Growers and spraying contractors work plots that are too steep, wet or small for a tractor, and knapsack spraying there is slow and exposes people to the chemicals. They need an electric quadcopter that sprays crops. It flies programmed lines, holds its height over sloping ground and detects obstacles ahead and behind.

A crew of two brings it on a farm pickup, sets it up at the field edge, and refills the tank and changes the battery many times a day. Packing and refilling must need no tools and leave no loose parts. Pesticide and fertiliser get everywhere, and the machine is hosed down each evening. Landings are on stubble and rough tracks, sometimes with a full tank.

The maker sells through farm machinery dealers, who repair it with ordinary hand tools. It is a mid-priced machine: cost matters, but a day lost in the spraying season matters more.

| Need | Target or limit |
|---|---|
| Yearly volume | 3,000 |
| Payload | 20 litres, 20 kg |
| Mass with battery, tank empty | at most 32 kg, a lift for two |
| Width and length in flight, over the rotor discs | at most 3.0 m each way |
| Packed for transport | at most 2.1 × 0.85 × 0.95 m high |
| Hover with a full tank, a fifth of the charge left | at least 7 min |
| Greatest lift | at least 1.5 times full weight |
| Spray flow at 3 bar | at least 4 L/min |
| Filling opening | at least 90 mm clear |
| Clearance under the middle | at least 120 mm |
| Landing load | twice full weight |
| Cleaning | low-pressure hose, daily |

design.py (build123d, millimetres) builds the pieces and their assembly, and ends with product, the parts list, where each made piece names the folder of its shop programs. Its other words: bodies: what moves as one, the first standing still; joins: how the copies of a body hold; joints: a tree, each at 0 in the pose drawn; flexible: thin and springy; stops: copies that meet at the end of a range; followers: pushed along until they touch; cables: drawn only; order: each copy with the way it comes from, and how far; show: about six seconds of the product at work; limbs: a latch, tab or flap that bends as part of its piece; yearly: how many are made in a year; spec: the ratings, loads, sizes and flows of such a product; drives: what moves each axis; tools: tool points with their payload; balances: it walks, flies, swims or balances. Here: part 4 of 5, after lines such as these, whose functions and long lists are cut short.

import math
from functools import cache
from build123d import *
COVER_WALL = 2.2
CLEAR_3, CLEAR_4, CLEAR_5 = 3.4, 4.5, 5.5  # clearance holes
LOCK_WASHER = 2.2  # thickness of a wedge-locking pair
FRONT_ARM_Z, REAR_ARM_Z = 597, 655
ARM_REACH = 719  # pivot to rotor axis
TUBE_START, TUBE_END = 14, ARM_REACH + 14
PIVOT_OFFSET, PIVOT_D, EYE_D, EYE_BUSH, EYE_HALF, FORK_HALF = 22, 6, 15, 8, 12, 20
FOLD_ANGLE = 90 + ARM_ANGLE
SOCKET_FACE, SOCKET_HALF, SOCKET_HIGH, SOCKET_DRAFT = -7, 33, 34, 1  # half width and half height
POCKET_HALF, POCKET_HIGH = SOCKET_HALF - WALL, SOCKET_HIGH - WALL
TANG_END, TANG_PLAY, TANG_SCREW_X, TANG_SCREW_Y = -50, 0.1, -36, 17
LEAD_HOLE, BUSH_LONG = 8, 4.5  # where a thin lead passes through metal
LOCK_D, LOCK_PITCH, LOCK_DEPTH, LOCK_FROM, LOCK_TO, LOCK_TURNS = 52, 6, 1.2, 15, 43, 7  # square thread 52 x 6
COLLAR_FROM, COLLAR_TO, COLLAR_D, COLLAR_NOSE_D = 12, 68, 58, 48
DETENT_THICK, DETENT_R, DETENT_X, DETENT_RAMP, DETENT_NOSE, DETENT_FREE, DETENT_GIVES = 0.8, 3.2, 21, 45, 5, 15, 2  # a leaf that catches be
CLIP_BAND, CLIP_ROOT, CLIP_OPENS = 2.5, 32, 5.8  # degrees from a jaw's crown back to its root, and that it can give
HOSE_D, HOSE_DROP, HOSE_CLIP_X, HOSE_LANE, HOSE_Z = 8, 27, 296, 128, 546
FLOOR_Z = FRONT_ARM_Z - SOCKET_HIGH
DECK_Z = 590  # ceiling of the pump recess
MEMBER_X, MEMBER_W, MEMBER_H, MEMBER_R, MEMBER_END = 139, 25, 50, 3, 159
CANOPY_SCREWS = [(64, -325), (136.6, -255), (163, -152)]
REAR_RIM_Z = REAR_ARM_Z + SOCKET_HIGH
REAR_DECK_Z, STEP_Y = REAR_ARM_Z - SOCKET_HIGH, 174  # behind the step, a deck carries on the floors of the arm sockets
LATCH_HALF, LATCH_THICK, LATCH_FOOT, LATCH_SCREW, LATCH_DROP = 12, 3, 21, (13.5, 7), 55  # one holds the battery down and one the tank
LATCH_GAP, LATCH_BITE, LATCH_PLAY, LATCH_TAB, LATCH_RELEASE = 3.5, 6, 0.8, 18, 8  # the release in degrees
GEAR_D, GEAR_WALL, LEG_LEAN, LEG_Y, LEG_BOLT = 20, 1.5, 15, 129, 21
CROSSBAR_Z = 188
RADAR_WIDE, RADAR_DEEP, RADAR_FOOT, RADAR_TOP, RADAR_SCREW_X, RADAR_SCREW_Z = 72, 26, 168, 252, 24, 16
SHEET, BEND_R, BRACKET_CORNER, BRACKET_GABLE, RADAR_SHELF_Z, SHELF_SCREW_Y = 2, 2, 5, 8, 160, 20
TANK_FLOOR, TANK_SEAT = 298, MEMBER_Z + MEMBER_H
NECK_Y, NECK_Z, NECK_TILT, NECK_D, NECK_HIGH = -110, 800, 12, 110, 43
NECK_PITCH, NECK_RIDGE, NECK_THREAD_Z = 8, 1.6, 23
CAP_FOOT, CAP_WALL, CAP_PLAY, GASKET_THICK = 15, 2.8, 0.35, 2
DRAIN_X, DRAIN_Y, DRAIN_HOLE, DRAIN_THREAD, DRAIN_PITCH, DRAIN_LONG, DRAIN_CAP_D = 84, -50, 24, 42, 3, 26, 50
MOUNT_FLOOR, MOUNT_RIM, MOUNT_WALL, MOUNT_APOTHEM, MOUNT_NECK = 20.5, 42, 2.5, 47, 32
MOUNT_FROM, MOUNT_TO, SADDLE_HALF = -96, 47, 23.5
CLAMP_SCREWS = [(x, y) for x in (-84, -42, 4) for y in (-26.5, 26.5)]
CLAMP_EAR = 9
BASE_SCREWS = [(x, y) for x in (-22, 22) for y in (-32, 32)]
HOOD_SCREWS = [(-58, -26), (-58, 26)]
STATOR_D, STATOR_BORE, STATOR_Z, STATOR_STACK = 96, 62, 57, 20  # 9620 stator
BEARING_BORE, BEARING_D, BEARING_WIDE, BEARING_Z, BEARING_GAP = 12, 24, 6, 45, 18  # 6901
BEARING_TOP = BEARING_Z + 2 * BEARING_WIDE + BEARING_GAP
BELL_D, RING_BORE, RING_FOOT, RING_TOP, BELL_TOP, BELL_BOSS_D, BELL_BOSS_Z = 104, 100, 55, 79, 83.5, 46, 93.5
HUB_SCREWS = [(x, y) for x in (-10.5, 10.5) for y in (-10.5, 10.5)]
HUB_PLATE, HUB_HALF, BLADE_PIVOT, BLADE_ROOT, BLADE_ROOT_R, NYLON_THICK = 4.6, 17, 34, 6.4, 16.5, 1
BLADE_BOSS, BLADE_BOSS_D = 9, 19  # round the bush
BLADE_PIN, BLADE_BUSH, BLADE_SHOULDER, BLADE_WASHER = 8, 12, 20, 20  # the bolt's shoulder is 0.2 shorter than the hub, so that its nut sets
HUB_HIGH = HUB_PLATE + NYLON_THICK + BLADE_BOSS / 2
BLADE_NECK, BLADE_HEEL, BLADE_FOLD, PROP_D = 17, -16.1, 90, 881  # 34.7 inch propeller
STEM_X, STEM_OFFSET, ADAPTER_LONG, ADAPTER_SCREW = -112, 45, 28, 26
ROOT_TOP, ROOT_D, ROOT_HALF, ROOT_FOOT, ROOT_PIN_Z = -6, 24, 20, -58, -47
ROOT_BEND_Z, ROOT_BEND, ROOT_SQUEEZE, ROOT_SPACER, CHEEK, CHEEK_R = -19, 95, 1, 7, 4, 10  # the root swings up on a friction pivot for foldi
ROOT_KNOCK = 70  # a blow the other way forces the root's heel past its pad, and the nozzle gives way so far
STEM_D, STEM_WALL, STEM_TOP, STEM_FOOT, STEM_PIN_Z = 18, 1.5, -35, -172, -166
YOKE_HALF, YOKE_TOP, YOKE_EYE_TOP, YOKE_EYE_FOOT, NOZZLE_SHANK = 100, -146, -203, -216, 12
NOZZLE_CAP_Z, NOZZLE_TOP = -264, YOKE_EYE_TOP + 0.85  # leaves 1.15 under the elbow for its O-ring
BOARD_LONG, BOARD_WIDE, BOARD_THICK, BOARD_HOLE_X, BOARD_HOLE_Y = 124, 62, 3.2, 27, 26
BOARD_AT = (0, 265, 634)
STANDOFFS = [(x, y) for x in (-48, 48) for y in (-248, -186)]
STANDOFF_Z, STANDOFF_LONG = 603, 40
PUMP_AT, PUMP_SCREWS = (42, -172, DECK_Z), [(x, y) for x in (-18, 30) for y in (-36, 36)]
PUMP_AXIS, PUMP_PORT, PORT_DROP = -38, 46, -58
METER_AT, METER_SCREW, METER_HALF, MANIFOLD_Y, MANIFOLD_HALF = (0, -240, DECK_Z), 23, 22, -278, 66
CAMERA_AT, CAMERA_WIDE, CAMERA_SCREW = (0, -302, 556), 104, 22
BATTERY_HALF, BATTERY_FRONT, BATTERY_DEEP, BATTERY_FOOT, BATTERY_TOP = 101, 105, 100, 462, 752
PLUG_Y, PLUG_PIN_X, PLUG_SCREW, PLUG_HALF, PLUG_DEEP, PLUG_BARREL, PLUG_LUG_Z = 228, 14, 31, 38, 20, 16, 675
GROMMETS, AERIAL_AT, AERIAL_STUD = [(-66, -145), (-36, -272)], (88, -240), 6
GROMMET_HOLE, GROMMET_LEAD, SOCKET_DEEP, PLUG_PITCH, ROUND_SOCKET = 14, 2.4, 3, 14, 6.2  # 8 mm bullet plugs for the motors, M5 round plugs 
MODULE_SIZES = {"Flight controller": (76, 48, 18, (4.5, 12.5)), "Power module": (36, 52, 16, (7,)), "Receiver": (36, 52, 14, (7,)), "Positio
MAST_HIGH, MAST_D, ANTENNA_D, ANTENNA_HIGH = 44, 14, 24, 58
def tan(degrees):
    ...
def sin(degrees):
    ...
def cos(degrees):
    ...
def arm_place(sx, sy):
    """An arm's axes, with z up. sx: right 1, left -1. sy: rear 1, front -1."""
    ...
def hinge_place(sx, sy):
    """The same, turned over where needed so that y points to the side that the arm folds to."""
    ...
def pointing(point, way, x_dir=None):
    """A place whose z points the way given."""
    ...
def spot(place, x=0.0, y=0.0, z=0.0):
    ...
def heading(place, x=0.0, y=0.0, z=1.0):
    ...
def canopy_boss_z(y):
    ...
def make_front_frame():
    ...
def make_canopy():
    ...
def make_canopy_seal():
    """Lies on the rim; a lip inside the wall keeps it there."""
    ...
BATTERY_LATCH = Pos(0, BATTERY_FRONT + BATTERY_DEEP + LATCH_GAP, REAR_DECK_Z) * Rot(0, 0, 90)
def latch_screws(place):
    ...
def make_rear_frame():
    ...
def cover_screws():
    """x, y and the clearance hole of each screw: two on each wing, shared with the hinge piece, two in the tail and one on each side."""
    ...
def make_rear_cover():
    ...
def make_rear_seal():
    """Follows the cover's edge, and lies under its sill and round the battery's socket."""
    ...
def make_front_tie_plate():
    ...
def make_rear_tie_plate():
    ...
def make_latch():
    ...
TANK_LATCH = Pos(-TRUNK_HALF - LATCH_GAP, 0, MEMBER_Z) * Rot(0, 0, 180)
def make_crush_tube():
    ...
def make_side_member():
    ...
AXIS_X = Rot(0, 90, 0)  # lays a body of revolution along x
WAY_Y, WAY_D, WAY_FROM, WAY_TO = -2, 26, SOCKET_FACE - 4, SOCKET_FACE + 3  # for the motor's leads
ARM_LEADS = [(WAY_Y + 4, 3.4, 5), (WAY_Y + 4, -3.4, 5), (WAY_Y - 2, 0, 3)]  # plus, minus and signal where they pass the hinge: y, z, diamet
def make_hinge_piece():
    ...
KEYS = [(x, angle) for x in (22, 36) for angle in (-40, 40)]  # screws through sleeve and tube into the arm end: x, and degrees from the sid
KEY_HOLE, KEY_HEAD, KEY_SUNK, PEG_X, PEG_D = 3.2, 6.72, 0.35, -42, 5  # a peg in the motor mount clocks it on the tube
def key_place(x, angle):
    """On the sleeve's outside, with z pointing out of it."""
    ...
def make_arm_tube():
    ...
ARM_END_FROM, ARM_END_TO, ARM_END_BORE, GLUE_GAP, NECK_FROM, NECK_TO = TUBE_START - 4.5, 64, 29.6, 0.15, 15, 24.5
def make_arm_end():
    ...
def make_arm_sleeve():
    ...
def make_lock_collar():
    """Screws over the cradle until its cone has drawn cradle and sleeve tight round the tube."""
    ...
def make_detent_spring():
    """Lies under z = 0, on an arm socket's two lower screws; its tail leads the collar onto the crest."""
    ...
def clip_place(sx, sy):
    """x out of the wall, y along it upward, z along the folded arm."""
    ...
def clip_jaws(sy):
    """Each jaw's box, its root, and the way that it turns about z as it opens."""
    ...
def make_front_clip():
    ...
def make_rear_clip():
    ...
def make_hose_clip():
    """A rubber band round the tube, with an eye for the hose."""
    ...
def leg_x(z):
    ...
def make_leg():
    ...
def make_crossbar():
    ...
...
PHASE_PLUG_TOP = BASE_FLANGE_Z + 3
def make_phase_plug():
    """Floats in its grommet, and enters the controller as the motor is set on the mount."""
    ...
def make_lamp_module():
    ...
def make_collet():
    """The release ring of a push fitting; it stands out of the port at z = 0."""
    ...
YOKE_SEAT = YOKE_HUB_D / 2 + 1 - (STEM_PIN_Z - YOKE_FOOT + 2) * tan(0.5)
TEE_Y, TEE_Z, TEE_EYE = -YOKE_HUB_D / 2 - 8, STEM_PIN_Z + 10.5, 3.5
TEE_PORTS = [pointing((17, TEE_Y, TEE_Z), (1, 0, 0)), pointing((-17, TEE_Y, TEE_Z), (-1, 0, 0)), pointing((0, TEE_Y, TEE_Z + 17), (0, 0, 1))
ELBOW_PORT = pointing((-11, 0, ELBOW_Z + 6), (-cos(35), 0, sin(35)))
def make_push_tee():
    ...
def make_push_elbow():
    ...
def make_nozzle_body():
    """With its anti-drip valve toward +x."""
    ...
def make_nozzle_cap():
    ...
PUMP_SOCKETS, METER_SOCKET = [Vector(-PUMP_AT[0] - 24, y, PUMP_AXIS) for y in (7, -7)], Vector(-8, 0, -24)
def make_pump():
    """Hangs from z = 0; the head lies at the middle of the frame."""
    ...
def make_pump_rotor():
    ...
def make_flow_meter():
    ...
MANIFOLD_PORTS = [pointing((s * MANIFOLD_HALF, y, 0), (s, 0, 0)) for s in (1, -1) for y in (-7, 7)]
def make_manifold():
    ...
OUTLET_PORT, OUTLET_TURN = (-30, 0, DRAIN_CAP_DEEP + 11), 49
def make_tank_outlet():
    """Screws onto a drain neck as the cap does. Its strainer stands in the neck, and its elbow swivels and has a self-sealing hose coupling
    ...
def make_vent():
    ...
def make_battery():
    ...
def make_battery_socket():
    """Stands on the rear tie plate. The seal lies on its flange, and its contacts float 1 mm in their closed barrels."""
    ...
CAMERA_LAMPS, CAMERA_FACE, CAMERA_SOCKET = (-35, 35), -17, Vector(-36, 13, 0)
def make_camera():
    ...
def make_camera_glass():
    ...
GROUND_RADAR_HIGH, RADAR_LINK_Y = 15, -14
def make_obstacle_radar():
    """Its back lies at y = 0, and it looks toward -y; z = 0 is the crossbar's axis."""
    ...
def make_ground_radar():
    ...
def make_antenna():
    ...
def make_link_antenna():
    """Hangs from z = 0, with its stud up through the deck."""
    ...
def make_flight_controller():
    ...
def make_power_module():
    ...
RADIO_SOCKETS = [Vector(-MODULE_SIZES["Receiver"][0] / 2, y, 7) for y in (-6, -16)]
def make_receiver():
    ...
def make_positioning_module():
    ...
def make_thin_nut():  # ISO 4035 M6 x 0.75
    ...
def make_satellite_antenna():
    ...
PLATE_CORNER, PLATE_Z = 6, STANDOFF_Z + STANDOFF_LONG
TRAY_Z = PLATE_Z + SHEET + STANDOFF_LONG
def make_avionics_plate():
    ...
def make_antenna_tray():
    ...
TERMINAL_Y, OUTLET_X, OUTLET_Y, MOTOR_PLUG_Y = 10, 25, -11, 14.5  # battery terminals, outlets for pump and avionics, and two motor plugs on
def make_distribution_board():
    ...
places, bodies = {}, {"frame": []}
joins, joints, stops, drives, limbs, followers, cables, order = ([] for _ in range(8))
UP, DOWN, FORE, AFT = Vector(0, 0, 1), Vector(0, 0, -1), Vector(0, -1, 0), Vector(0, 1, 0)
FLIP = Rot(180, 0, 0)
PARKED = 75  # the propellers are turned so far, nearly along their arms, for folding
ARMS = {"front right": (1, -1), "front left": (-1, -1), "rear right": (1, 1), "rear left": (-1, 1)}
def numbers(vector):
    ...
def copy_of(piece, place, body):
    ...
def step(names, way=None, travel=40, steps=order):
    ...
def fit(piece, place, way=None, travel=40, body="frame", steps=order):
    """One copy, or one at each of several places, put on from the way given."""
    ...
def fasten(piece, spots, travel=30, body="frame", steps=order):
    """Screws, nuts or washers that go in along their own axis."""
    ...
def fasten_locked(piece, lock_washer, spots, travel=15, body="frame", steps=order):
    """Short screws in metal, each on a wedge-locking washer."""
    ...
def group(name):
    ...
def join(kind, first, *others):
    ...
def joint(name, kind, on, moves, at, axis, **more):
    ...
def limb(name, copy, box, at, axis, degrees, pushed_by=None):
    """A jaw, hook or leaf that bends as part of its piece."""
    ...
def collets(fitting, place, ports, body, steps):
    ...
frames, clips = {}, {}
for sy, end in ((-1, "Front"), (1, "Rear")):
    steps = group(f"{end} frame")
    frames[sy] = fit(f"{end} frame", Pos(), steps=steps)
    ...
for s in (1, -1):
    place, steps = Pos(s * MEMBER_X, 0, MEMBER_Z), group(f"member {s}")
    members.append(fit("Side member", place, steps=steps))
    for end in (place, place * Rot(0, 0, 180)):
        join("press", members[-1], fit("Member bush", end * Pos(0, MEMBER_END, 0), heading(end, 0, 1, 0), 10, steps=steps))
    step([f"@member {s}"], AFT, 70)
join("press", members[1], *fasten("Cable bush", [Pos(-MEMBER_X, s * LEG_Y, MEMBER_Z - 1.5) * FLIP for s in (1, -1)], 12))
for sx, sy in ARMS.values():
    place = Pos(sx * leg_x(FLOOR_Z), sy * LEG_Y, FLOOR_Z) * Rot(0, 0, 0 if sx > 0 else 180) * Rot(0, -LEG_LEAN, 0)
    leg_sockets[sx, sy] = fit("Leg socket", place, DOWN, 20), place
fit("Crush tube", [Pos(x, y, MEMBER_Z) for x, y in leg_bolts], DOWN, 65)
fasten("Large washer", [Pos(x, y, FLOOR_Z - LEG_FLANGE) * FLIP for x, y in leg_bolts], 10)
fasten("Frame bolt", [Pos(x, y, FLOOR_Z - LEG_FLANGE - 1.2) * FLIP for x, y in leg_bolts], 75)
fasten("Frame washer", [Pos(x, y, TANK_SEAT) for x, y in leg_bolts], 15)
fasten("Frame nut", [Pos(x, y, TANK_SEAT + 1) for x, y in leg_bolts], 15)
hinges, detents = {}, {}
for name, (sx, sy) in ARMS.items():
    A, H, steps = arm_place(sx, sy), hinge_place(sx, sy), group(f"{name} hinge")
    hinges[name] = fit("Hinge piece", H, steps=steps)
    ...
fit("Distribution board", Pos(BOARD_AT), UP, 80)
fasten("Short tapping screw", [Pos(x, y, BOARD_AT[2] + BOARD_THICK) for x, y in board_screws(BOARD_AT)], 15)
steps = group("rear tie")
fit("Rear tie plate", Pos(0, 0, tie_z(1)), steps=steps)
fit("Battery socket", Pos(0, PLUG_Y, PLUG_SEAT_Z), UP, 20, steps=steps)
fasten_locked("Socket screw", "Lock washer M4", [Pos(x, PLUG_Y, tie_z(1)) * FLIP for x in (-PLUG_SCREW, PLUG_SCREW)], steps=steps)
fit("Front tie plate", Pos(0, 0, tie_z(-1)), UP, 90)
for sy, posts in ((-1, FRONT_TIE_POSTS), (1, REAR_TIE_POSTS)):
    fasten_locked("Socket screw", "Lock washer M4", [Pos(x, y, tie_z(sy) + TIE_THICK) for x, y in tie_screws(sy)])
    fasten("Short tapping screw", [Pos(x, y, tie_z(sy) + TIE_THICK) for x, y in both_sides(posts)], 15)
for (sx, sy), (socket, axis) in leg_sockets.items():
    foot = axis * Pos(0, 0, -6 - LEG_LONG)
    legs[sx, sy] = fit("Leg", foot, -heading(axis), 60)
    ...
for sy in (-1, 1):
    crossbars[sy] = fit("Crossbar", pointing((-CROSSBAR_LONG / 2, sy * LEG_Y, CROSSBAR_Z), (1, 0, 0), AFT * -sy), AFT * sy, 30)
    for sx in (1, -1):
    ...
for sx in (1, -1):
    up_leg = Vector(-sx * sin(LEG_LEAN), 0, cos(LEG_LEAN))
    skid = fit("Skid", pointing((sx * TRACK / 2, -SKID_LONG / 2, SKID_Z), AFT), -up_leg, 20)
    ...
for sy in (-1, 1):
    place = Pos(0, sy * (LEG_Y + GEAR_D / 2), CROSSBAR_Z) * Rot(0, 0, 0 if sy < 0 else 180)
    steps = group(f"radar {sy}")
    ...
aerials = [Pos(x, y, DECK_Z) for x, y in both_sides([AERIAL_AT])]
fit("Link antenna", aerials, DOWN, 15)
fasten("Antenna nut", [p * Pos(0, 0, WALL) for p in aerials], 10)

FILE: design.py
join("snap", frames[-1], *fit("Grommet", [Pos(x, y, DECK_Z) for x, y in GROMMETS], DOWN, 10))
join("press", frames[-1], *fasten("Insert", [Pos(x, y, STANDOFF_Z) for x, y in STANDOFFS], 10))
fasten("Standoff", [Pos(x, y, STANDOFF_Z) for x, y in STANDOFFS], 10)
plate = fit("Avionics plate", Pos(0, 0, PLATE_Z), UP, 80)
MODULES = {name: Pos(x, y, PLATE_Z + SHEET) * Rot(0, 0, turn) for name, x, y, turn in (("Flight controller", 0, -217, 0), ("Power module", 78, -222, 0), ("Receiver", -78, -222, 0), ("Positioning module", 0, -272, 180))}
for name, place in MODULES.items():
    join("glue", plate, fit(name, place, UP, 80))  # adhesive pads
fasten("Standoff", [Pos(x, y, PLATE_Z + SHEET) for x, y in STANDOFFS], 10)
tray = fit("Antenna tray", Pos(0, 0, TRAY_Z), UP, 30)
fasten("Small button screw", [Pos(x, y, TRAY_Z + SHEET) for x, y in STANDOFFS], 12)
join("glue", tray, fit("Satellite antenna", MODULES["Flight controller"] * Pos(0, 0, TRAY_Z - PLATE_Z), UP, 20))

# Pump, flow meter and camera
steps = group("pump set")
pump, pump_rotor = copy_of("Pump", Pos(PUMP_AT), "frame"), copy_of("Pump rotor", Pos(PUMP_AT), "pump rotor")
step([pump, pump_rotor], steps=steps)
meter = fit("Flow meter", Pos(METER_AT), FORE, 15, steps=steps)
MANIFOLD = Pos(0, MANIFOLD_Y, DECK_Z + PORT_DROP)
manifold = fit("Manifold", MANIFOLD, FORE, 15, steps=steps)
join("press", meter, pump, manifold)
collets(manifold, MANIFOLD, MANIFOLD_PORTS, "frame", steps)
step(["@pump set"], DOWN, 60)
order.append({"put": [copy_of("Large tapping screw", Pos(PUMP_AT) * Pos(x, y, -3) * FLIP, "frame") for x, y in PUMP_SCREWS], "path": [[0, 0, -130], [0, -300, 0]]})
fasten("Short tapping screw", [Pos(METER_AT) * Pos(x, 0, -3) * FLIP for x in (-METER_SCREW, METER_SCREW)], 15)
joint("pump", "hinge", "frame", "pump rotor", spot(Pos(PUMP_AT), 30, 0, PUMP_AXIS), (1, 0, 0))

drives.append({"joint": "pump", "by": [pump, pump_rotor], "rated": 0.16, "peak": 0.3, "speed": 21000})
steps = group("camera")
camera = fit("Camera", Pos(CAMERA_AT), steps=steps)
join("glue", camera, fit("Camera lens", Pos(CAMERA_AT) * pointing((0, CAMERA_FACE + 2, 0), FORE), FORE, 10, steps=steps),
     *fit("Camera lamp", [Pos(CAMERA_AT) * pointing((x, CAMERA_FACE + 2, 0), FORE) for x in CAMERA_LAMPS], FORE, 10, steps=steps))
fit("Camera bracket", Pos(0, CAMERA_AT[1], DECK_Z), FORE, 60)
fasten("Short tapping screw", [Pos(x, CAMERA_AT[1], DECK_Z - SHEET) * FLIP for x in (-CAMERA_SCREW, CAMERA_SCREW)], 15)
step(["@camera"], FORE, 50)
for s in (1, -1):
    order.append({"put": [copy_of("Small button screw", Pos(CAMERA_AT) * pointing((s * (CAMERA_WIDE / 2 + SHEET), 0, 0), (s, 0, 0)), "frame")], "from": [s, 0, 0], "travel": 10})

# Arms with their motor sets and nozzles
arm_axes, nozzle_axes, masts = {}, {}, {}
for name, (sx, sy) in ARMS.items():
    A, H, fold = arm_place(sx, sy), hinge_place(sx, sy), -sx * sy
    M, out = A * Pos(ARM_REACH, 0, 0), heading(A, 1, 0, 0)
    arm, rotor, collar_body, nozzle = (f"{name} {part}" for part in ("arm", "rotor", "collar", "nozzle"))
    hinge = hinges[name]
    if sy < 0:
        join("press", hinge, *fasten("Cable bush", [A * Pos(TANG_SCREW_X, 0, POCKET_HIGH)], 12))
        seat = masts[sx] = A * Pos(TANG_SCREW_X, 0, SOCKET_HIGH - 0.4)
        fit("Antenna mast", seat, UP, 20)
        fasten("Button screw M4", [seat * Pos(0, y, MAST_FOOT) for y in (-TANG_SCREW_Y, TANG_SCREW_Y)], 15)
        fasten("Antenna", [seat * Pos(0, 0, MAST_HIGH)], 15)

    steps = group(arm)
    end = fit("Arm end", H, body=arm, steps=steps)
    for s in (1, -1):
        join("press", end, fit("Pivot bush", H * pointing((0, PIVOT_OFFSET, 0), (0, 0, s)), heading(H, z=s), 15, arm, steps))
    tube = fit("Arm tube", H, out, 60, arm, steps)
    join("glue", end, tube)  # epoxy; the four screws clock and hold it
    fit("Arm sleeve", H, heading(H, 0, 1, 0), 25, arm, steps)
    for key in KEYS:
        fasten("Key screw", [H * key_place(*key) * Pos(0, 0, -KEY_SUNK)], 12, arm, steps)
    step([f"@{arm}"], heading(H, 0.5, 1, 0), 50)
    fasten("Pivot bolt", [A * Pos(0, fold * PIVOT_OFFSET, FORK_HALF)], 55)
    fasten("Frame nut", [A * Pos(0, fold * PIVOT_OFFSET, -FORK_HALF) * FLIP * Rot(0, 0, 30)], 12)
    collar = copy_of("Lock collar", H * Pos(COLLAR_FROM, 0, 0) * AXIS_X, collar_body)
    order.append({"put": [collar], "path": [numbers(out * LOCK_PITCH * LOCK_TURNS), numbers(out * (TUBE_END - 30))], "lead": LOCK_PITCH, "at": numbers(A.position)})
    join("press", tube, fit("Hose clip", A * pointing((HOSE_CLIP_X, 0, 0), (1, 0, 0), (0, 1, 0)), out, TUBE_END - HOSE_CLIP_X + 10, arm))

    steps = group(f"{name} bell")
    bell = fit("Bell", M, body=rotor, steps=steps)
    shaft = fit("Rotor shaft", M, UP, 50, rotor, steps)
    magnets = fit("Magnet ring", M, DOWN, 40, rotor, steps)
    join("press", bell, shaft)
    join("glue", bell, magnets)
    steps = group(f"{name} motor")
    base = fit("Stator base", M, body=arm, steps=steps)
    grommet = fit("Phase grommet", M, DOWN, 10, arm, steps)
    join("snap", grommet, base, fit("Phase plug", M, DOWN, 15, arm, steps))
    for z in (BEARING_Z, BEARING_TOP - BEARING_WIDE):
        outer, inner = copy_of("Bearing outer ring", M * Pos(0, 0, z), arm), copy_of("Bearing inner ring", M * Pos(0, 0, z), rotor)
        step([outer, inner], UP, 35, steps)
        join("press", base, outer)
        if z == BEARING_Z:
            fit("Outer spacer", M * Pos(0, 0, z + BEARING_WIDE), UP, 30, arm, steps)
            fit("Inner spacer", M * Pos(0, 0, z + BEARING_WIDE), UP, 30, rotor, steps)
    join("snap", base, fit("Circlip", M * Pos(0, 0, BEARING_TOP), UP, 10, arm, steps))
    stator = fit("Stator", M, UP, 30, arm, steps)
    join("glue", base, stator)
    step([f"@{name} bell"], UP, 35, steps)
    fit("Thrust washer", M * Pos(0, 0, BEARING_Z) * FLIP, DOWN, 10, rotor, steps)
    fasten_locked("Shaft screw", "Lock washer M5", [M * Pos(0, 0, BEARING_Z - 1.2) * FLIP], 15, rotor, steps)  # on a wedge-locking washer; it clamps both inner rings against the bell

    mount = fit("Motor mount", M, UP, 30, arm)
    steps = group(f"{name} lamp")
    lens = fit("Lamp lens", M * Pos(MOUNT_TO, 0, 0) * AXIS_X, body=arm, steps=steps)
    join("glue", lens, fit("Lamp module", M * Pos(MOUNT_TO, 0, 0) * AXIS_X, -out, 20, arm, steps))
    step([f"@{name} lamp"], DOWN, 30)
    clamp = fit("Motor clamp", M, DOWN, 30, arm)
    fasten("Clamp screw M4", [M * Pos(x, y, -CLAMP_EAR) * FLIP for x, y in CLAMP_SCREWS], 25, arm)
    for half in (mount, clamp):
        join("clamp", half, tube, lens)
    join("glue", mount, fit("Motor controller", M, UP, 30, arm))  # bedded in thermal adhesive
    fit("Controller hood", M, UP, 30, arm)
    fasten("Small button screw", [M * Pos(x, y, MOUNT_RIM + HOOD_PLATE) for x, y in HOOD_SCREWS], 12, arm)
    step([f"@{name} motor"], UP, 30)
    fasten("Long screw M4", [M * Pos(x, y, MOUNT_FLOOR) * FLIP for x, y in BASE_SCREWS], 30, arm)

    S = M * Pos(STEM_X, 0, 0) * Rot(0, 0, 0 if fold > 0 else 180)  # -y points to the stem's side
    N = nozzle_axes[name] = S * Pos(0, -STEM_OFFSET, 0)
    adapter, strap = fit("Nozzle adapter", S * FLIP, DOWN, 30, arm), fit("Adapter cap", S, UP, 30, arm)
    fasten("Tee screw", [S * Pos(x, y, 4) for x, y in adapter_screws()], 20, arm)
    join("clamp", tube, adapter, strap)
    steps = group(nozzle)
    fit("Yoke", N, body=nozzle, steps=steps)
    stem = fit("Nozzle stem", N, UP, 30, nozzle, steps)
    root = fit("Nozzle root", N, UP, 30, nozzle, steps)
    join("press", root, stem, fit("Root spacer", N * pointing((0, 0, ROOT_BEND_Z), (1, 0, 0)), heading(N, 1, 0, 0), 45, nozzle, steps))
    ends = [N * pointing((s * (ROOT_D / 2 - 0.3), 0, ROOT_PIN_Z), (s, 0, 0)) for s in (fold, -fold)]
    for place, piece in zip(ends, ("Root bolt", "Small locknut")):
        fasten("Root washer", [place], 10, nozzle, steps)
        fasten(piece, [place * Pos(0, 0, 0.8)], 35, nozzle, steps)
    tee = fit("Push tee", N, heading(N, 0, -1, 0), 20, nozzle, steps)
    collets(tee, N, TEE_PORTS, nozzle, steps)
    fasten("Stem bolt", [N * pointing((0, -YOKE_SEAT - TEE_EYE, STEM_PIN_Z), FORE)], 40, nozzle, steps)
    fasten("Small locknut", [N * pointing((0, YOKE_SEAT + 0.03, STEM_PIN_Z), AFT)], 10, nozzle, steps)
    for tip in (N * Rot(0, 0, a) * Pos(YOKE_HALF, 0, 0) for a in (0, 180)):
        fit("Nozzle body", tip, DOWN, 25, nozzle, steps)
        fit("Nozzle seal", tip * Pos(0, 0, (NOZZLE_TOP + YOKE_EYE_TOP + 2) / 2), UP, 10, nozzle, steps)
        collets(fit("Push elbow", tip, UP, 15, nozzle, steps), tip, [ELBOW_PORT], nozzle, steps)
        fit("Nozzle cap", tip, DOWN, 15, nozzle, steps)
    step([f"@{nozzle}"], DOWN, 30)
    for s, piece, travel in ((-fold, "Root pivot", 60), (fold, "Clip nut", 10)):
        fasten(piece, [N * pointing((s * ADAPTER_PAD, 0, ROOT_BEND_Z), (s, 0, 0))], travel, arm)

    # Propeller: the blades stand square to the arm
    P, blade_piece = M * Pos(0, 0, BELL_BOSS_Z) * Rot(0, 0, 90), "Blade CW" if fold > 0 else "Blade CCW"
    steps = group(f"{name} propeller")
    hub = fit("Hub half", P, body=rotor, steps=steps)
    pivots = [P * Rot(0, 0, a) * Pos(BLADE_PIVOT, 0, 0) for a in (0, 180)]
    pads = fit("Blade washer", [p * Pos(0, 0, HUB_PLATE) for p in pivots], UP, 10, rotor, steps)
    blades = [fit(blade_piece, p * Pos(0, 0, HUB_HIGH), UP, 20, f"{name} blade {k}", steps) for k, p in enumerate(pivots, 1)]
    for k, (p, blade_copy) in enumerate(zip(pivots, blades), 1):
        join("press", blade_copy, fit("Blade bush", p * Pos(0, 0, HUB_HIGH), UP, 15, f"{name} blade {k}", steps))
    fit("Blade washer", [p * Pos(0, 0, HUB_HIGH + BLADE_BOSS / 2) for p in pivots], UP, 10, rotor, steps)
    fit("Hub half", P * Pos(0, 0, 2 * HUB_HIGH) * FLIP, UP, 20, rotor, steps)
    fasten("Blade bolt", [p * Pos(0, 0, 2 * HUB_HIGH) for p in pivots], 35, rotor, steps)
    fasten("Locknut", [p * FLIP for p in pivots], 10, rotor, steps)
    step([f"@{name} propeller"], UP, 20)
    fasten("Hub screw", [P * Pos(x, y, 2 * HUB_HIGH) for x, y in HUB_SCREWS], 35, rotor)

    unlock = 360 * LOCK_TURNS
    first = {f"{name} lock": unlock, f"{name} rotor": -PARKED * fold}
    if sy > 0:
        first[f"{name} root"] = ROOT_BEND
    else:
        behind = name.replace("front", "rear")
        first |= {f"{behind} lock": unlock, f"{behind} rotor": PARKED * fold, f"{behind} root": ROOT_BEND, f"{behind} fold": FOLD_ANGLE}
    joint(f"{name} fold", "hinge", "frame", arm, spot(H, 0, PIVOT_OFFSET), UP * fold, range=[0, FOLD_ANGLE], after=first, holds_by=[collar, hinge])
    joint(f"{name} lock", "screw", arm, collar_body, spot(A, COLLAR_FROM), out, pitch=LOCK_PITCH, range=[0, unlock], comes_out=True, holds_by=[detents[name], collar])
    joint(f"{name} rotor", "hinge", arm, rotor, spot(M, z=STATOR_Z), UP)
    joint(f"{name} root", "hinge", arm, nozzle, spot(N, z=ROOT_BEND_Z), heading(N, -1, 0, 0), range=[-ROOT_KNOCK, ROOT_BEND], holds_by=[root, adapter])
    for k, (p, blade, pad) in enumerate(zip(pivots, blades, pads), 1):
        joint(f"{name} blade {k}", "hinge", rotor, f"{name} blade {k}", spot(p, z=HUB_HIGH), UP, range=[-BLADE_FOLD, BLADE_FOLD], holds_by=[pad, blade])
    stops += [{"joint": f"{name} fold", "at": 0, "between": [tube, hinge]}, {"joint": f"{name} fold", "at": FOLD_ANGLE, "between": [tube, clips[sx, sy]]}]
    stops += [{"joint": f"{name} root", "at": at, "between": [piece, adapter]} for at, piece in ((-ROOT_KNOCK, stem), (ROOT_BEND, root))]
    root_x = TANG_SCREW_X + 6
    limb(f"{name} detent", detents[name], [(root_x, -SOCKET_HALF, -2), (DETENT_X + 10, SOCKET_HALF, 10)], spot(A, root_x, 0, -SOCKET_HIGH - DETENT_THICK / 2), heading(A, 0, 1, 0), DETENT_GIVES, collar)
    for k, (box, at, way) in enumerate(clip_jaws(-sy), 1):
        limb(f"{name} clip jaw {k}", clips[sx, sy], box, spot(clip_place(sx, -sy), *at), heading(clip_place(sx, -sy), z=way), CLIP_OPENS, tube)
    drives.append({"joint": f"{name} rotor", "by": [stator, magnets], "rated": 4.8, "peak": 10, "speed": 26400})
    arm_axes[name] = A, H, M

# Covers
fit("Canopy seal", Pos(), UP, 130)
fit("Canopy", Pos(), UP, 120)
fasten("Short tapping screw", [Pos(s * x, y, canopy_boss_z(y) + 2) for x, y in CANOPY_SCREWS for s in (1, -1)], 40)
fit("Rear seal", Pos(), UP, 40)
fit("Rear cover", Pos(), UP, 40)
fasten("Button screw M4", [Pos(x, y, REAR_RIM_Z + COVER_WALL) for x, y, d in cover_screws() if d == CLEAR_4], 20)
fasten("Short tapping screw", [Pos(x, y, REAR_RIM_Z + COVER_WALL) for x, y, d in cover_screws() if d == CLEAR_3], 40)

# Tank and battery
steps = group("filler cap")
cap = fit("Filler cap", NECK, body="filler cap", steps=steps)
join("snap", cap, fit("Vent", NECK * Pos(0, 0, CAP_CEILING + CAP_WALL), heading(NECK), 12, "filler cap", steps))
join("press", cap, fit("Cap gasket", NECK * Pos(0, 0, CAP_CEILING) * FLIP, -heading(NECK), 40, "filler cap", steps))
steps = group("tank")
tank = fit("Tank", Pos(), body="tank", steps=steps)
for x, piece, turn in ((-DRAIN_X, "Drain cap", 0), (DRAIN_X, "Tank outlet", OUTLET_TURN)):
    place = tank_underside(x)
    join("weld", tank, fit("Drain neck", place, heading(place), 10, "tank", steps))
    fit("Drain gasket", place * Pos(0, 0, DRAIN_LONG - 0.8), heading(place), 10, "tank", steps)
    fit(piece, place * Pos(0, 0, DRAIN_CAP_FROM) * Rot(0, 0, turn), heading(place), 45, "tank", steps)
OUTLET = places["Tank outlet"][0]
steps.append({"put": ["@filler cap"], "from": numbers(heading(NECK)), "travel": 32, "lead": NECK_PITCH, "at": numbers(NECK.position)})
step(["@tank"], UP, 520)
battery = fit("Battery", Pos(), UP, 300, "battery")
for name, place in (("tank latch", TANK_LATCH), ("battery latch", BATTERY_LATCH)):
    latch = copy_of("Latch", place, "frame")
    order.append({"put": [latch], "path": [numbers(heading(place, LATCH_BITE + 1, 0, 0)), [0, 0, -80]]})
    fasten("Short tapping screw", [p * FLIP for p in latch_screws(place)], 12)
    box = (-LATCH_GAP - LATCH_BITE - 1, -LATCH_HALF - 1, -LATCH_DROP - LATCH_TAB - 1), (LATCH_FOOT, LATCH_HALF + 1, -LATCH_THICK - 2)
    limb(name, latch, box, spot(place, LATCH_THICK / 2, 0, -LATCH_THICK - 2), heading(place, 0, -1, 0), LATCH_RELEASE)
joint("tank", "slide", "frame", "tank", (0, 0, TANK_SEAT), UP, range=[0, 520], comes_out=True, after={"tank latch": LATCH_RELEASE}, holds_by="hand")
joint("filler cap", "screw", "tank", "filler cap", NECK.position, heading(NECK), pitch=NECK_PITCH, range=[0, 720], comes_out=True)
joint("battery", "slide", "frame", "battery", (0, BATTERY_FRONT + BATTERY_DEEP / 2, REAR_RIM_Z), UP, range=[0, 300], comes_out=True, after={"battery latch": LATCH_RELEASE}, holds_by="hand")


# ---------------------------------------------------------------- cables and hoses
def route(d, finish, *corners):
    """A run through its corners. A body's name among them carries the corners after it, a number bends them to so many diameters, and an axis is passed as it points."""
    rows, body, bend = [], "frame", 3.2
    for corner in corners:
        if isinstance(corner, str):
            body = corner
        elif isinstance(corner, (int, float)):
            bend = corner
        else:
            rows.append((body, corner.position, corner.direction) if isinstance(corner, Axis) else (body, Vector(corner), bend * d))
    ways = [(b[1] - a[1]).normalized() for a, b in zip(rows, rows[1:])]
    through = [(*rows[0][:2], ways[0])]
    for (before, _, _), (body, point, radius), come, go in zip(rows, rows[1:], ways, ways[1:]):
        half, middle = come.get_angle(go) / 2, (come + go).normalized()
        if isinstance(radius, Vector):
            through.append((body, point, radius))
        elif half < 4:
            through.append((body, point, middle))
        else:
            crown = [(body, point + (go - come).normalized() * (radius / cos(half) - radius), middle)] if half > 22 and before == body else []
            through += [(before, point - come * (radius * tan(half)), come), *crown, (body, point + go * (radius * tan(half)), go)]
    through.append((*rows[-1][:2], ways[-1]))
    cables.append({"d": d, "finish": finish, "through": [[body, numbers(point), numbers(way)] for body, point, way in through]})


def socket_at(name, x, row=0):
    """A socket in the back of an avionics box."""
    long, wide, high, rows = MODULE_SIZES[name]
    return spot(MODULES[name], x, wide / 2 - SOCKET_DEEP, rows[row])


def behind(point, y, z=None):
    return Vector(point.X, y, point.Z if z is None else z)


def down_to_member(socket, y, sx, z):
    """From a socket, down behind the front tie plate and between a hinge's tongues, to the mouth of a side member's outer lane."""
    return socket, behind(socket, y), (sx * 84, y, socket.Z), (sx * 84, y, z + 12), (sx * 108, -176, z + 2), (sx * OUTER_LANE, -176, z)


RED, SHEATH, HOSE = "#b01818 plastic", "black rubber", "#e6e6e6 plastic"
INNER_LANE, OUTER_LANE, POWER_Z, SIGNAL_Z, SUPPLY_Z = MEMBER_X - 6.6, MEMBER_X + 7.5, 580, 604, 610  # beside the bolts in a side member
COIL_FROM, COIL_R, COIL_PITCH, COIL_QUARTERS = 110, 11.5, 64, 10  # a slack coil in each tube pays out 70 mm as the arm folds
BOARD_TOP = Vector(BOARD_AT) + Vector(0, 0, BOARD_THICK)

for s, colour in ((1, RED), (-1, SHEATH)):  # battery leads
    route(10, colour, (s * PLUG_PIN_X, PLUG_Y + 3, PLUG_LUG_Z - 4), BOARD_TOP + Vector(s * PLUG_PIN_X, TERMINAL_Y, 17))

for name, (sx, sy) in ARMS.items():
    (A, H, M), N, fold, arm = arm_axes[name], nozzle_axes[name], -sx * sy, f"{name} arm"

    def along_arm(k):
        """From the tang through the hinge's grommet, coiled in the tube, and up into the motor controller."""
        (y, z, d), socket_y, start = ARM_LEADS[k], CONTROLLER_SOCKETS[k][0], (60, 300, 180)[k]
        turns = [(COIL_FROM + COIL_PITCH * q / 4, start + 90 * q) for q in range(COIL_QUARTERS + 1)]
        coil = [Axis(spot(A, x, fold * COIL_R * cos(a), COIL_R * sin(a)), heading(A, COIL_PITCH / 2 / math.pi, -fold * COIL_R * sin(a), COIL_R * cos(a))) for x, a in turns]
        level = lambda x, y, z: Axis(spot(A, x, y, z), heading(A, 1, 0, 0))
        return (spot(A, -72, fold * y, z), level(WAY_TO, fold * y, z), arm, level(ARM_END_TO, fold * y, z), *coil, level(ARM_REACH / 2, socket_y, -3),
                spot(M, CONTROLLER_SOCKET_X, socket_y, -3), spot(M, CONTROLLER_SOCKET_X, socket_y, MOUNT_DECK + SOCKET_DEEP))

    # Both poles of a motor run side by side, so that their fields cancel
    for k, pole in enumerate((1, -1)):
        plug = BOARD_TOP + Vector(sx * BOARD_LONG / 2, sy * MOTOR_PLUG_Y - sx * pole * PLUG_PITCH / 2, 6)
        way = [plug, plug + Vector(sx * 18, 0, 0)]
        if sy < 0:
            riser, high, low, lane = STEP_Y - 6.5 - 2.7 * pole, plug.Z + 2 + 2.7 * pole, POWER_Z + 2.7 * pole, sx * INNER_LANE
            way += [(lane - sx * 4, 208, high), (lane, riser, high), (lane, riser, low), (lane, -MEMBER_END - 10, low)]
        route(5, RED if pole > 0 else SHEATH, *way, *along_arm(k))
    if sy < 0:
        socket = socket_at("Flight controller", sx * 27.5)
        route(3, SHEATH, socket, behind(socket, -154), (sx * 104, -154, socket.Z), (sx * 104, -154, 616), (sx * 112, -180, 612), *along_arm(2))
    else:
        route(3, SHEATH, *down_to_member(socket_at("Flight controller", sx * 16.5), -148, sx, SIGNAL_Z), (sx * OUTER_LANE, STEP_Y - 3.5, SIGNAL_Z), (sx * OUTER_LANE, STEP_Y - 3.5, REAR_ARM_Z), *along_arm(2))
    for y in PHASES:
        route(4.5, SHEATH, arm, spot(M, PHASE_X, y, PHASE_PLUG_TOP), spot(M, PHASE_X, y, STATOR_Z - 2.5))
    y = CONTROLLER_SOCKETS[3][0]
    route(2, SHEATH, arm, spot(M, MOUNT_TO, y, 2), spot(M, CONTROLLER_SOCKET_X, y, 2), spot(M, CONTROLLER_SOCKET_X, y, MOUNT_DECK + SOCKET_DEEP))  # lamp

    # Hose from the distributor, under the arm to the tee, and from there to both nozzles
    port = spot(MANIFOLD, sx * (MANIFOLD_HALF - 8), sy * 7)
    if sy < 0:
        start = port + Vector(sx * 22, 0, 0), (sx * 134, port.Y + 6, HOSE_Z + 8), spot(A, -30, 0, -43)
    else:
        past_tank = [(sx * x, y, HOSE_Z) for x, y in ((HOSE_LANE, port.Y + 4), (HOSE_LANE, -110), (MEMBER_X + 8, -55), (MEMBER_X + 8, 55), (HOSE_LANE, 110), (HOSE_LANE, 220))]
        start = port + Vector(sx * 20, 0, 0), *past_tank, spot(A, -35, 0, -104), spot(A, -22, 0, -43)
    route(HOSE_D, HOSE, port, *start, arm, spot(A, 110, 0, -36), spot(A, HOSE_CLIP_X - 15, 0, -HOSE_DROP), spot(A, HOSE_CLIP_X + 15, 0, -HOSE_DROP),
          f"{name} nozzle", 11, spot(N, 0, TEE_Y, -HOSE_DROP - 10), spot(N * TEE_PORTS[2], z=-8))
    for side_port, turn in zip(TEE_PORTS, (0, 180)):
        elbow = N * Rot(0, 0, turn) * Pos(YOKE_HALF, 0, 0) * ELBOW_PORT
        route(HOSE_D, HOSE, f"{name} nozzle", spot(N * side_port, z=-8), spot(N * side_port, z=22), spot(elbow, z=20), spot(elbow, z=-8))

inlet, port = Vector(0, PUMP_AT[1] + PUMP_PORT + 2, DECK_Z + PORT_DROP - 20), spot(OUTLET, *OUTLET_PORT)
route(12, HOSE, port, behind(inlet, inlet.Y, port.Z), inlet)  # uncoupled to lift the tank out
cap_top = CAP_CEILING + CAP_WALL
route(3, "#3a3a3c plastic", "tank", spot(NECK, 0, -14, cap_top + 4), spot(NECK, 0, -CAP_D / 2 - 7, cap_top + 3), spot(NECK, 0, -CAP_D / 2 - 7, 6), spot(NECK, 0, -NECK_D / 2, 6))  # the cap's tether

# From the board's two fused outlets, through the side members
supply = {}
for s in (1, -1):
    outlet, riser = BOARD_TOP + Vector(s * OUTLET_X, OUTLET_Y, 12), MEMBER_END + 6
    supply[s] = (s * OUTER_LANE, riser, SUPPLY_Z), (s * OUTER_LANE, riser, 670), (s * 104, 240, 670), behind(outlet, outlet.Y, 670), outlet
socket = socket_at("Power module", 5.5)
route(3, SHEATH, socket, behind(socket, -140), (socket.X + 10, -140, SUPPLY_Z + 8), (114, -173, SUPPLY_Z + 1), (OUTER_LANE, -173, SUPPLY_Z), *supply[1])

# Avionics
for s, unit in ((1, "Power module"), (-1, "Receiver")):
    a, b = socket_at("Flight controller", s * 27.5, 1), socket_at(unit, s * -5.5)
    route(3, SHEATH, a, behind(a, -175), behind(b, -175, a.Z), b)
    A, end = arm_place(s, -1), spot(MODULES["Positioning module"], s * -27, 0, 7)
    route(2, SHEATH, spot(masts[s], z=MAST_HIGH - 10), spot(A, TANG_SCREW_X, 0, 14), spot(A, -62, 0, 14), (s * 128, -218, 612), (s * 116, -250, 622), (s * 110, end.Y, end.Z), end)
for socket, aerial in zip(RADIO_SOCKETS, aerials):
    a, b = spot(MODULES["Receiver"], *(socket + Vector(SOCKET_DEEP, 0, 0))), spot(aerial, z=9)
    route(2, SHEATH, a, (-108, a.Y, a.Z), (-108, a.Y, 620), behind(b, b.Y, 618), b)
a, b = socket_at("Positioning module", 0), socket_at("Flight controller", 16.5, 1)
route(3, SHEATH, a, behind(a, a.Y - 20), behind(a, a.Y - 20, 676), behind(b, -178, 679), behind(b, -178), b)
socket = socket_at("Flight controller", 5.5, 1)
route(3, SHEATH, socket, behind(socket, -166), behind(socket, -166, TRAY_Z + 6), behind(socket, MODULES["Flight controller"].position.Y + 30.5, TRAY_Z + 6))

# Pump, flow meter and camera, through the grommets in the deck
(gx, gy), (hx, hy), plug_in = *GROMMETS, Vector(SOCKET_DEEP, 0, 0)
power, speed = (Vector(PUMP_AT) + p + plug_in for p in PUMP_SOCKETS)
route(3, SHEATH, power, power - 7 * plug_in, (gx, gy + GROMMET_LEAD, power.Z), (gx, gy + GROMMET_LEAD, SUPPLY_Z + 2), (-92, gy, SUPPLY_Z + 2), (-116, -173, SUPPLY_Z), (-OUTER_LANE, -173, SUPPLY_Z), *supply[-1])
socket = socket_at("Flight controller", -5.5)
route(3, SHEATH, socket, behind(socket, -140), (gx, gy - GROMMET_LEAD, 640), (gx, gy - GROMMET_LEAD, speed.Z + 6), speed - 7 * plug_in, speed)
socket, end = socket_at("Flight controller", 5.5), Vector(METER_AT) + METER_SOCKET + plug_in
route(3, SHEATH, socket, behind(socket, -148), behind(socket, -148, 614), (hx, hy + GROMMET_LEAD, 614), (hx, hy + GROMMET_LEAD, end.Z), end - 8 * plug_in, end)
socket, end = socket_at("Receiver", -5.5), Vector(CAMERA_AT) + CAMERA_SOCKET + FORE * SOCKET_DEEP
route(3, SHEATH, socket, behind(socket, -180), (-116, -180, socket.Z), (-116, -224, 640), (-92, -262, 626), (hx, hy - GROMMET_LEAD, 620), (hx, hy - GROMMET_LEAD, end.Z), end)

# Radars, through the left side member, legs and crossbars; their round plugs pass the bushes
for sy, x, lane_y, z in ((-1, -16.5, -136, 592), (1, -5.5, -130, 598)):
    y, (*bay, mouth) = sy * LEG_Y, down_to_member(socket_at("Flight controller", x, 1), lane_y, -1, 606)
    route(3, SHEATH, *bay, (-OUTER_LANE, mouth[1], z), (-OUTER_LANE, y - 8, z), (-MEMBER_X, y, z - 14), (-MEMBER_X - 1, y, FLOOR_Z), (-leg_x(FLOOR_Z - 40), y, FLOOR_Z - 40),
          4, (-leg_x(CROSSBAR_Z), y, CROSSBAR_Z), 3.2, (0, y, CROSSBAR_Z), (0, y + sy * (GEAR_D / 2 + SHEET + SOCKET_DEEP), CROSSBAR_Z))
y = RADAR_LINK_Y - LEG_Y - GEAR_D / 2 - SHEET
route(3, SHEATH, (0, y, RADAR_FOOT + SOCKET_DEEP), (0, y, RADAR_SHELF_Z - SOCKET_DEEP))

if __name__ == "__main__":
    assembly = Compound(children=[
        *[p * make_front_frame() for p in places["Front frame"]],  # Front frame
        *[p * make_rear_frame() for p in places["Rear frame"]],  # Rear frame
        *[p * make_side_member() for p in places["Side member"]],  # Side member
        *[p * make_crush_tube() for p in places["Crush tube"]],  # Crush tube
        *[p * make_canopy() for p in places["Canopy"]],  # Canopy
        *[p * make_canopy_seal() for p in places["Canopy seal"]],  # Canopy seal
        *[p * make_rear_cover() for p in places["Rear cover"]],  # Rear cover
        *[p * make_rear_seal() for p in places["Rear seal"]],  # Rear seal
        *[p * make_front_tie_plate() for p in places["Front tie plate"]],  # Front tie plate
        *[p * make_rear_tie_plate() for p in places["Rear tie plate"]],  # Rear tie plate
        *[p * make_latch() for p in places["Latch"]],  # Latch
        *[p * make_arm_sleeve() for p in places["Arm sleeve"]],  # Arm sleeve
        *[p * make_detent_spring() for p in places["Detent spring"]],  # Detent spring
        *[p * make_hinge_piece() for p in places["Hinge piece"]],  # Hinge piece
        *[p * make_arm_end() for p in places["Arm end"]],  # Arm end
        *[p * make_lock_collar() for p in places["Lock collar"]],  # Lock collar
        *[p * make_front_clip() for p in places["Front clip"]],  # Front clip
        *[p * make_rear_clip() for p in places["Rear clip"]],  # Rear clip
        *[p * make_hose_clip() for p in places["Hose clip"]],  # Hose clip
        *[p * make_leg() for p in places["Leg"]],  # Leg
        *[p * make_crossbar() for p in places["Crossbar"]],  # Crossbar
        *[p * make_skid() for p in places["Skid"]],  # Skid

        *[p * make_foot_sleeve() for p in places["Foot sleeve"]],  # Foot sleeve
        *[p * make_leg_socket() for p in places["Leg socket"]],  # Leg socket
        *[p * make_skid_tee_half() for p in places["Skid tee half"]],  # Skid tee half
        *[p * make_cross_tee() for p in places["Cross tee"]],  # Cross tee
        *[p * make_cross_tee_cap() for p in places["Cross tee cap"]],  # Cross tee cap
        *[p * make_radar_bracket() for p in places["Radar bracket"]],  # Radar bracket
        *[p * make_radar_saddle() for p in places["Radar saddle"]],  # Radar saddle
        *[p * make_camera_bracket() for p in places["Camera bracket"]],  # Camera bracket
        *[p * make_antenna_mast() for p in places["Antenna mast"]],  # Antenna mast
        *[p * make_tank() for p in places["Tank"]],  # Tank
        *[p * make_filler_cap() for p in places["Filler cap"]],  # Filler cap
        *[p * make_cap_gasket() for p in places["Cap gasket"]],  # Cap gasket
        *[p * make_drain_neck() for p in places["Drain neck"]],  # Drain neck
        *[p * make_drain_cap() for p in places["Drain cap"]],  # Drain cap
        *[p * make_motor_mount() for p in places["Motor mount"]],  # Motor mount
        *[p * make_motor_clamp() for p in places["Motor clamp"]],  # Motor clamp
        *[p * make_controller_hood() for p in places["Controller hood"]],  # Controller hood
        *[p * make_stator_base() for p in places["Stator base"]],  # Stator base
        *[p * make_bell() for p in places["Bell"]],  # Bell
        *[p * make_rotor_shaft() for p in places["Rotor shaft"]],  # Rotor shaft
        *[p * make_outer_spacer() for p in places["Outer spacer"]],  # Outer spacer
        *[p * make_inner_spacer() for p in places["Inner spacer"]],  # Inner spacer
        *[p * make_hub_half() for p in places["Hub half"]],  # Hub half
        *[p * make_blade_cw() for p in places["Blade CW"]],  # Blade CW
        *[p * make_blade_ccw() for p in places["Blade CCW"]],  # Blade CCW
        *[p * make_lamp_lens() for p in places["Lamp lens"]],  # Lamp lens
        *[p * make_nozzle_adapter() for p in places["Nozzle adapter"]],  # Nozzle adapter
        *[p * make_adapter_cap() for p in places["Adapter cap"]],  # Adapter cap
        *[p * make_nozzle_root() for p in places["Nozzle root"]],  # Nozzle root
        *[p * make_nozzle_stem() for p in places["Nozzle stem"]],  # Nozzle stem
        *[p * make_yoke() for p in places["Yoke"]],  # Yoke
        *[p * make_avionics_plate() for p in places["Avionics plate"]],  # Avionics plate
        *[p * make_antenna_tray() for p in places["Antenna tray"]],  # Antenna tray
        *[p * make_distribution_board() for p in places["Distribution board"]],  # Distribution board
        *[p * make_arm_tube() for p in places["Arm tube"]],  # Arm tube
        *[p * washer(5.3, 15, 0, 1.2) for p in places["Thrust washer"]],  # Thrust washer
        *[p * make_circlip() for p in places["Circlip"]],  # Circlip
        *[p * make_standoff() for p in places["Standoff"]],  # Standoff
        *[p * make_grommet() for p in places["Grommet"]],  # Grommet
        *[p * make_phase_grommet() for p in places["Phase grommet"]],  # Phase grommet
        *[p * make_phase_plug() for p in places["Phase plug"]],  # Phase plug
        *[p * make_hinge_grommet() for p in places["Hinge grommet"]],  # Hinge grommet
        *[p * make_member_bush() for p in places["Member bush"]],  # Member bush
        *[p * make_link_antenna() for p in places["Link antenna"]],  # Link antenna
        *[p * washer(LEAD_HOLE - 1, LEAD_HOLE, -BUSH_LONG, 0) for p in places["Cable bush"]],  # Cable bush
        *[p * make_stator() for p in places["Stator"]],  # Stator
        *[p * make_magnet_ring() for p in places["Magnet ring"]],  # Magnet ring
        *[p * make_motor_controller() for p in places["Motor controller"]],  # Motor controller
        *[p * make_lamp_module() for p in places["Lamp module"]],  # Lamp module
        *[p * make_collet() for p in places["Collet"]],  # Collet
        *[p * make_push_tee() for p in places["Push tee"]],  # Push tee
        *[p * make_push_elbow() for p in places["Push elbow"]],  # Push elbow
        *[p * make_nozzle_body() for p in places["Nozzle body"]],  # Nozzle body
        *[p * make_nozzle_cap() for p in places["Nozzle cap"]],  # Nozzle cap
        *[p * make_pump() for p in places["Pump"]],  # Pump
        *[p * make_pump_rotor() for p in places["Pump rotor"]],  # Pump rotor
        *[p * make_flow_meter() for p in places["Flow meter"]],  # Flow meter
        *[p * make_manifold() for p in places["Manifold"]],  # Manifold
        *[p * make_tank_outlet() for p in places["Tank outlet"]],  # Tank outlet
        *[p * washer(30, 38, 0, DRAIN_GASKET + 0.8) for p in places["Drain gasket"]],  # Drain gasket
        *[p * make_vent() for p in places["Vent"]],  # Vent
        *[p * make_battery() for p in places["Battery"]],  # Battery
        *[p * make_battery_socket() for p in places["Battery socket"]],  # Battery socket
        *[p * make_camera() for p in places["Camera"]],  # Camera
        *[p * make_camera_glass() for p in places["Camera lens"]],  # Camera lens
        *[p * make_camera_glass() for p in places["Camera lamp"]],  # Camera lamp
        *[p * make_obstacle_radar() for p in places["Obstacle radar"]],  # Obstacle radar
        *[p * make_ground_radar() for p in places["Ground radar"]],  # Ground radar
        *[p * make_antenna() for p in places["Antenna"]],  # Antenna
        *[p * make_flight_controller() for p in places["Flight controller"]],  # Flight controller
        *[p * make_power_module() for p in places["Power module"]],  # Power module
        *[p * make_receiver() for p in places["Receiver"]],  # Receiver
        *[p * make_positioning_module() for p in places["Positioning module"]],  # Positioning module
        *[p * make_satellite_antenna() for p in places["Satellite antenna"]],  # Satellite antenna
        *[p * cap_screw(5, 70) for p in places["Frame bolt"]],  # Frame bolt
        *[p * locknut(5) for p in places["Frame nut"]],  # Frame nut
        *[p * cap_screw(3, 16) for p in places["Leg screw"]],  # Leg screw
        *[p * locknut(3) for p in places["Small locknut"]],  # Small locknut
        *[p * tapping_screw(2.9, 13) for p in places["Tee screw"]],  # Tee screw
        *[p * tapping_screw(2.9, 9.5) for p in places["Short tapping screw"]],  # Short tapping screw
        *[p * tapping_screw(4.2, 13) for p in places["Large tapping screw"]],  # Large tapping screw
        *[p * button_screw(3, 8) for p in places["Small button screw"]],  # Small button screw
        *[p * cap_screw(3, 14) for p in places["Clamp screw M3"]],  # Clamp screw M3
        *[p * button_screw(4, 12) for p in places["Socket screw"]],  # Socket screw
        *[p * washer(4.4, 7.6, 0, LOCK_WASHER) for p in places["Lock washer M4"]],  # Lock washer M4
        *[p * button_screw(4, 12) for p in places["Button screw M4"]],  # Button screw M4
        *[p * locknut(4) for p in places["Clip nut"]],  # Clip nut
        *[p * shoulder_screw(PIVOT_D, 2 * FORK_HALF, 5) for p in places["Pivot bolt"]],  # Pivot bolt
        *[p * locknut(6) for p in places["Locknut"]],  # Locknut
        *[p * button_screw(5, 12) for p in places["Shaft screw"]],  # Shaft screw
        *[p * washer(5.4, 9, 0, LOCK_WASHER) for p in places["Lock washer M5"]],  # Lock washer M5
        *[p * cap_screw(4, 20) for p in places["Clamp screw M4"]],  # Clamp screw M4
        *[p * button_screw(4, 30) for p in places["Long screw M4"]],  # Long screw M4
        *[p * cap_screw(3, 35) for p in places["Stem bolt"]],  # Stem bolt
        *[p * shoulder_screw(BLADE_PIN, BLADE_SHOULDER, 6) for p in places["Blade bolt"]],  # Blade bolt
        *[p * washer(BLADE_PIN + 0.2, BLADE_WASHER, 0, NYLON_THICK) for p in places["Blade washer"]],  # Blade washer
        *[p * washer(BLADE_PIN + 0.02, BLADE_BUSH, 0.05 - BLADE_BOSS / 2, BLADE_BOSS / 2 - 0.05) for p in places["Blade bush"]],  # Blade bush
        *[p * washer(PIVOT_D + 0.02, EYE_BUSH + 0.04, 0, EYE_HALF) for p in places["Pivot bush"]],  # Pivot bush
        *[p * button_screw(4, 30) for p in places["Hub screw"]],  # Hub screw
        *[p * countersunk_screw(10) for p in places["Key screw"]],  # Key screw
        *[p * washer(5.3, 15, 0, 1.2) for p in places["Large washer"]],  # Large washer
        *[p * washer(5.3, 10, 0, 1) for p in places["Frame washer"]],  # Frame washer
        *[p * make_thin_nut() for p in places["Antenna nut"]],  # Antenna nut
        *[p * washer(4.2, ROOT_SPACER, -ROOT_HALF, ROOT_HALF) for p in places["Root spacer"]],  # Root spacer
        *[p * cap_screw(4, 55) for p in places["Root pivot"]],  # Root pivot
        *[p * button_screw(3, 30) for p in places["Root bolt"]],  # Root bolt
        *[p * washer(3.2, 9, 0, 0.8) for p in places["Root washer"]],  # Root washer
        *[p * make_o_ring() for p in places["Nozzle seal"]],  # Nozzle seal
        *[p * washer(3, 4, -4, 0) for p in places["Insert"]],  # Insert
        *[p * washer(15.9, BEARING_D, 0, BEARING_WIDE) for p in places["Bearing outer ring"]],  # Bearing outer ring
        *[p * washer(BEARING_BORE, 15.8, 0, BEARING_WIDE) for p in places["Bearing inner ring"]],  # Bearing inner ring
    ])


def thread(male, d, pitch, start, end):
    return {"male": male, "d": d, "pitch": pitch, "from": list(start), "to": list(end)}


FRAME, BLACK, BLADE, ORANGE = "#262628 plastic", "#1c1c1e plastic", "#303032 plastic", "#f5861a plastic"
BLACK_METAL, ANODISED, RUBBER = "#242426 paint", "#222224 anodised", "black rubber"
MOTOR = "frameless brushless outrunner motor 9620, 100 rpm/V, 52 V, 4.8 N m, 10 N m peak"
PUMP = "brushless diaphragm pump with motor and controller, 8 L/min, 5 bar, 52 V 60 W, IP67"
CAMERA = "camera with two lamps, 12 V 5 W"

product = {
    "name": "Four-rotor crop sprayer, 20 litres",
    "yearly": 3000,
    "pieces": {
        "Front frame": {"folder": "front_frame", "material": "PA6-GF30", "finish": FRAME},
        "Rear frame": {"folder": "rear_frame", "material": "PA6-GF30", "finish": FRAME},
        "Side member": {"folder": "side_member", "material": "aluminium 6061-T6", "finish": ANODISED},
        "Crush tube": {"folder": "crush_tube", "material": "stainless steel 304", "finish": "stainless steel"},
        "Canopy": {"folder": "canopy", "material": "ASA", "finish": ORANGE},
        "Canopy seal": {"folder": "canopy_seal", "material": "silicone", "finish": RUBBER},
        "Rear cover": {"folder": "rear_cover", "material": "ASA", "finish": ORANGE},
        "Rear seal": {"folder": "rear_seal", "material": "foam", "finish": RUBBER},  # closed cells
        "Front tie plate": {"folder": "front_tie_plate", "material": "aluminium 6061-T6", "finish": ANODISED},
        "Rear tie plate": {"folder": "rear_tie_plate", "material": "aluminium 6061-T6", "finish": ANODISED},
        "Latch": {"folder": "latch", "material": "acetal (POM)", "finish": BLACK},
        "Hinge piece": {"folder": "hinge_piece", "material": "aluminium 6061-T6", "finish": BLACK_METAL},
        "Arm end": {"folder": "arm_end", "material": "aluminium 6061-T6", "finish": BLACK_METAL},
        "Arm sleeve": {"folder": "arm_sleeve", "material": "PA6-GF30", "finish": FRAME},
        "Detent spring": {"folder": "detent_spring", "material": "stainless spring steel 301", "finish": "stainless steel", "flexible": True},
        "Lock collar": {"folder": "lock_collar", "material": "PA6-GF30", "finish": FRAME},
        "Front clip": {"folder": "front_clip", "material": "acetal (POM)", "finish": BLACK},
        "Rear clip": {"folder": "rear_clip", "material": "acetal (POM)", "finish": BLACK},
        "Hose clip": {"folder": "hose_clip", "material": "rubber EPDM", "finish": RUBBER},
        "Leg": {"folder": "leg", "material": "aluminium 6061-T6", "finish": ANODISED},
        "Crossbar": {"folder": "crossbar", "material": "aluminium 6061-T6", "finish": ANODISED},
        "Skid": {"folder": "skid", "material": "aluminium 6061-T6", "finish": ANODISED},
        "Foot sleeve": {"folder": "foot_sleeve", "material": "foam", "finish": RUBBER},
        "Leg socket": {"folder": "leg_socket", "material": "PA6-GF30", "finish": FRAME},
        "Skid tee half": {"folder": "skid_tee_half", "material": "PA6-GF30", "finish": FRAME},
        "Cross tee": {"folder": "cross_tee", "material": "PA6-GF30", "finish": FRAME},
        "Cross tee cap": {"folder": "cross_tee_cap", "material": "PA6-GF30", "finish": FRAME},
        "Radar bracket": {"folder": "radar_bracket", "material": "aluminium 5052-H32", "finish": ANODISED},
        "Radar saddle": {"folder": "radar_saddle", "material": "PA6-GF30", "finish": FRAME},
        "Camera bracket": {"folder": "camera_bracket", "material": "aluminium 5052-H32", "finish": ANODISED},
        "Antenna mast": {"folder": "antenna_mast", "material": "PA6-GF30", "finish": FRAME},
        "Tank": {"folder": "tank", "material": "HDPE", "finish": "#eeeeee plastic"},
        "Filler cap": {"folder": "filler_cap", "material": "PP", "finish": "#3a3a3c plastic"},
        "Cap gasket": {"folder": "cap_gasket", "material": "rubber EPDM", "finish": RUBBER},
        "Drain neck": {"folder": "drain_neck", "material": "HDPE", "finish": "#eeeeee plastic", "threads": [thread(True, DRAIN_THREAD, DRAIN_PITCH, (0, 0, DRAIN_FLANGE + 5), (0, 0, DRAIN_LONG))]},
        "Drain cap": {"folder": "drain_cap", "material": "PP", "finish": "#3a3a3c plastic", "threads": [thread(False, DRAIN_THREAD, DRAIN_PITCH, (0, 0, 0), (0, 0, DRAIN_CAP_THREAD))]},
        "Motor mount": {"folder": "motor_mount", "material": "aluminium A380", "finish": BLACK_METAL},
        "Motor clamp": {"folder": "motor_clamp", "material": "aluminium A380", "finish": BLACK_METAL},
        "Controller hood": {"folder": "controller_hood", "material": "PA6-GF30", "finish": FRAME},
        "Stator base": {"folder": "stator_base", "material": "aluminium A380", "finish": BLACK_METAL},
        "Bell": {"folder": "bell", "material": "aluminium A380", "finish": BLACK_METAL},
        "Rotor shaft": {"folder": "rotor_shaft", "material": "stainless steel 303", "finish": "stainless steel"},
        "Outer spacer": {"folder": "outer_spacer", "material": "aluminium 6061-T6", "finish": "aluminium"},
        "Inner spacer": {"folder": "inner_spacer", "material": "aluminium 6061-T6", "finish": "aluminium"},
        "Hub half": {"folder": "hub_half", "material": "aluminium A380", "finish": BLACK_METAL},
        "Blade CW": {"folder": "blade_cw", "material": "PA6-GF30", "finish": BLADE},
        "Blade CCW": {"folder": "blade_ccw", "material": "PA6-GF30", "finish": BLADE},
        "Lamp lens": {"folder": "lamp_lens", "material": "PC", "finish": "clear"},
        "Nozzle adapter": {"folder": "nozzle_adapter", "material": "PA6-GF30", "finish": FRAME},
        "Adapter cap": {"folder": "adapter_cap", "material": "PA6-GF30", "finish": FRAME},
        "Nozzle root": {"folder": "nozzle_root", "material": "silicone", "finish": RUBBER},
        "Nozzle stem": {"folder": "nozzle_stem", "material": "aluminium 6061-T6", "finish": ANODISED},
        "Yoke": {"folder": "yoke", "material": "PA6-GF30", "finish": FRAME},
        "Avionics plate": {"folder": "avionics_plate", "material": "phenolic laminate", "finish": BLACK},
        "Antenna tray": {"folder": "antenna_tray", "material": "phenolic laminate", "finish": BLACK},
        "Distribution board": {"folder": "distribution_board", "material": "FR4", "finish": "green"},
        "Arm tube": {"bought": "carbon fibre tube 40 x 36, cut and drilled to order", "finish": "#2b2c2b plastic", "material": "carbon fibre", "grams": 265},
        "Thrust washer": {"bought": "washer ISO 7093 M5, stainless", "finish": "stainless steel", "material": "stainless steel 304", "grams": 1.5},
        "Circlip": {"bought": "circlip DIN 472 24 x 1.2, stainless", "finish": "stainless steel", "material": "stainless spring steel 301", "grams": 1.3, "flexible": True},
        "Standoff": {"bought": "hexagon standoff M3 x 40, male-female", "finish": "brass", "material": "brass C360", "grams": 8, "threads": [thread(True, 3, 0.5, (0, 0, 0), (0, 0, -6)), thread(False, 3, 0.5, (0, 0, STANDOFF_LONG), (0, 0, STANDOFF_LONG - 8))]},
        "Grommet": {"bought": "sealing grommet 14 mm for two 3 mm leads", "finish": RUBBER, "material": "rubber EPDM", "grams": 1.4},
        "Hinge grommet": {"bought": "slit sealing grommet 26 mm for three leads", "finish": RUBBER, "material": "rubber EPDM", "grams": 5},
        "Member bush": {"bought": "open end bush for 50 x 25 x 2.5 box tube", "finish": BLACK, "material": "PA6", "grams": 0.9},
        "Phase plug": {"bought": "three-pole plug with 5.5 mm bullets, 80 A, 150 A peak", "finish": BLACK, "material": "PA6-GF30 V0", "grams": 12},
        "Link antenna": {"bought": "stub antenna 2.4 GHz, IP67, with M6 x 0.75 stud", "finish": BLACK, "material": "ASA", "grams": 6, "threads": [thread(True, AERIAL_STUD, 0.75, (0, 0, 0), (0, 0, 9))]},
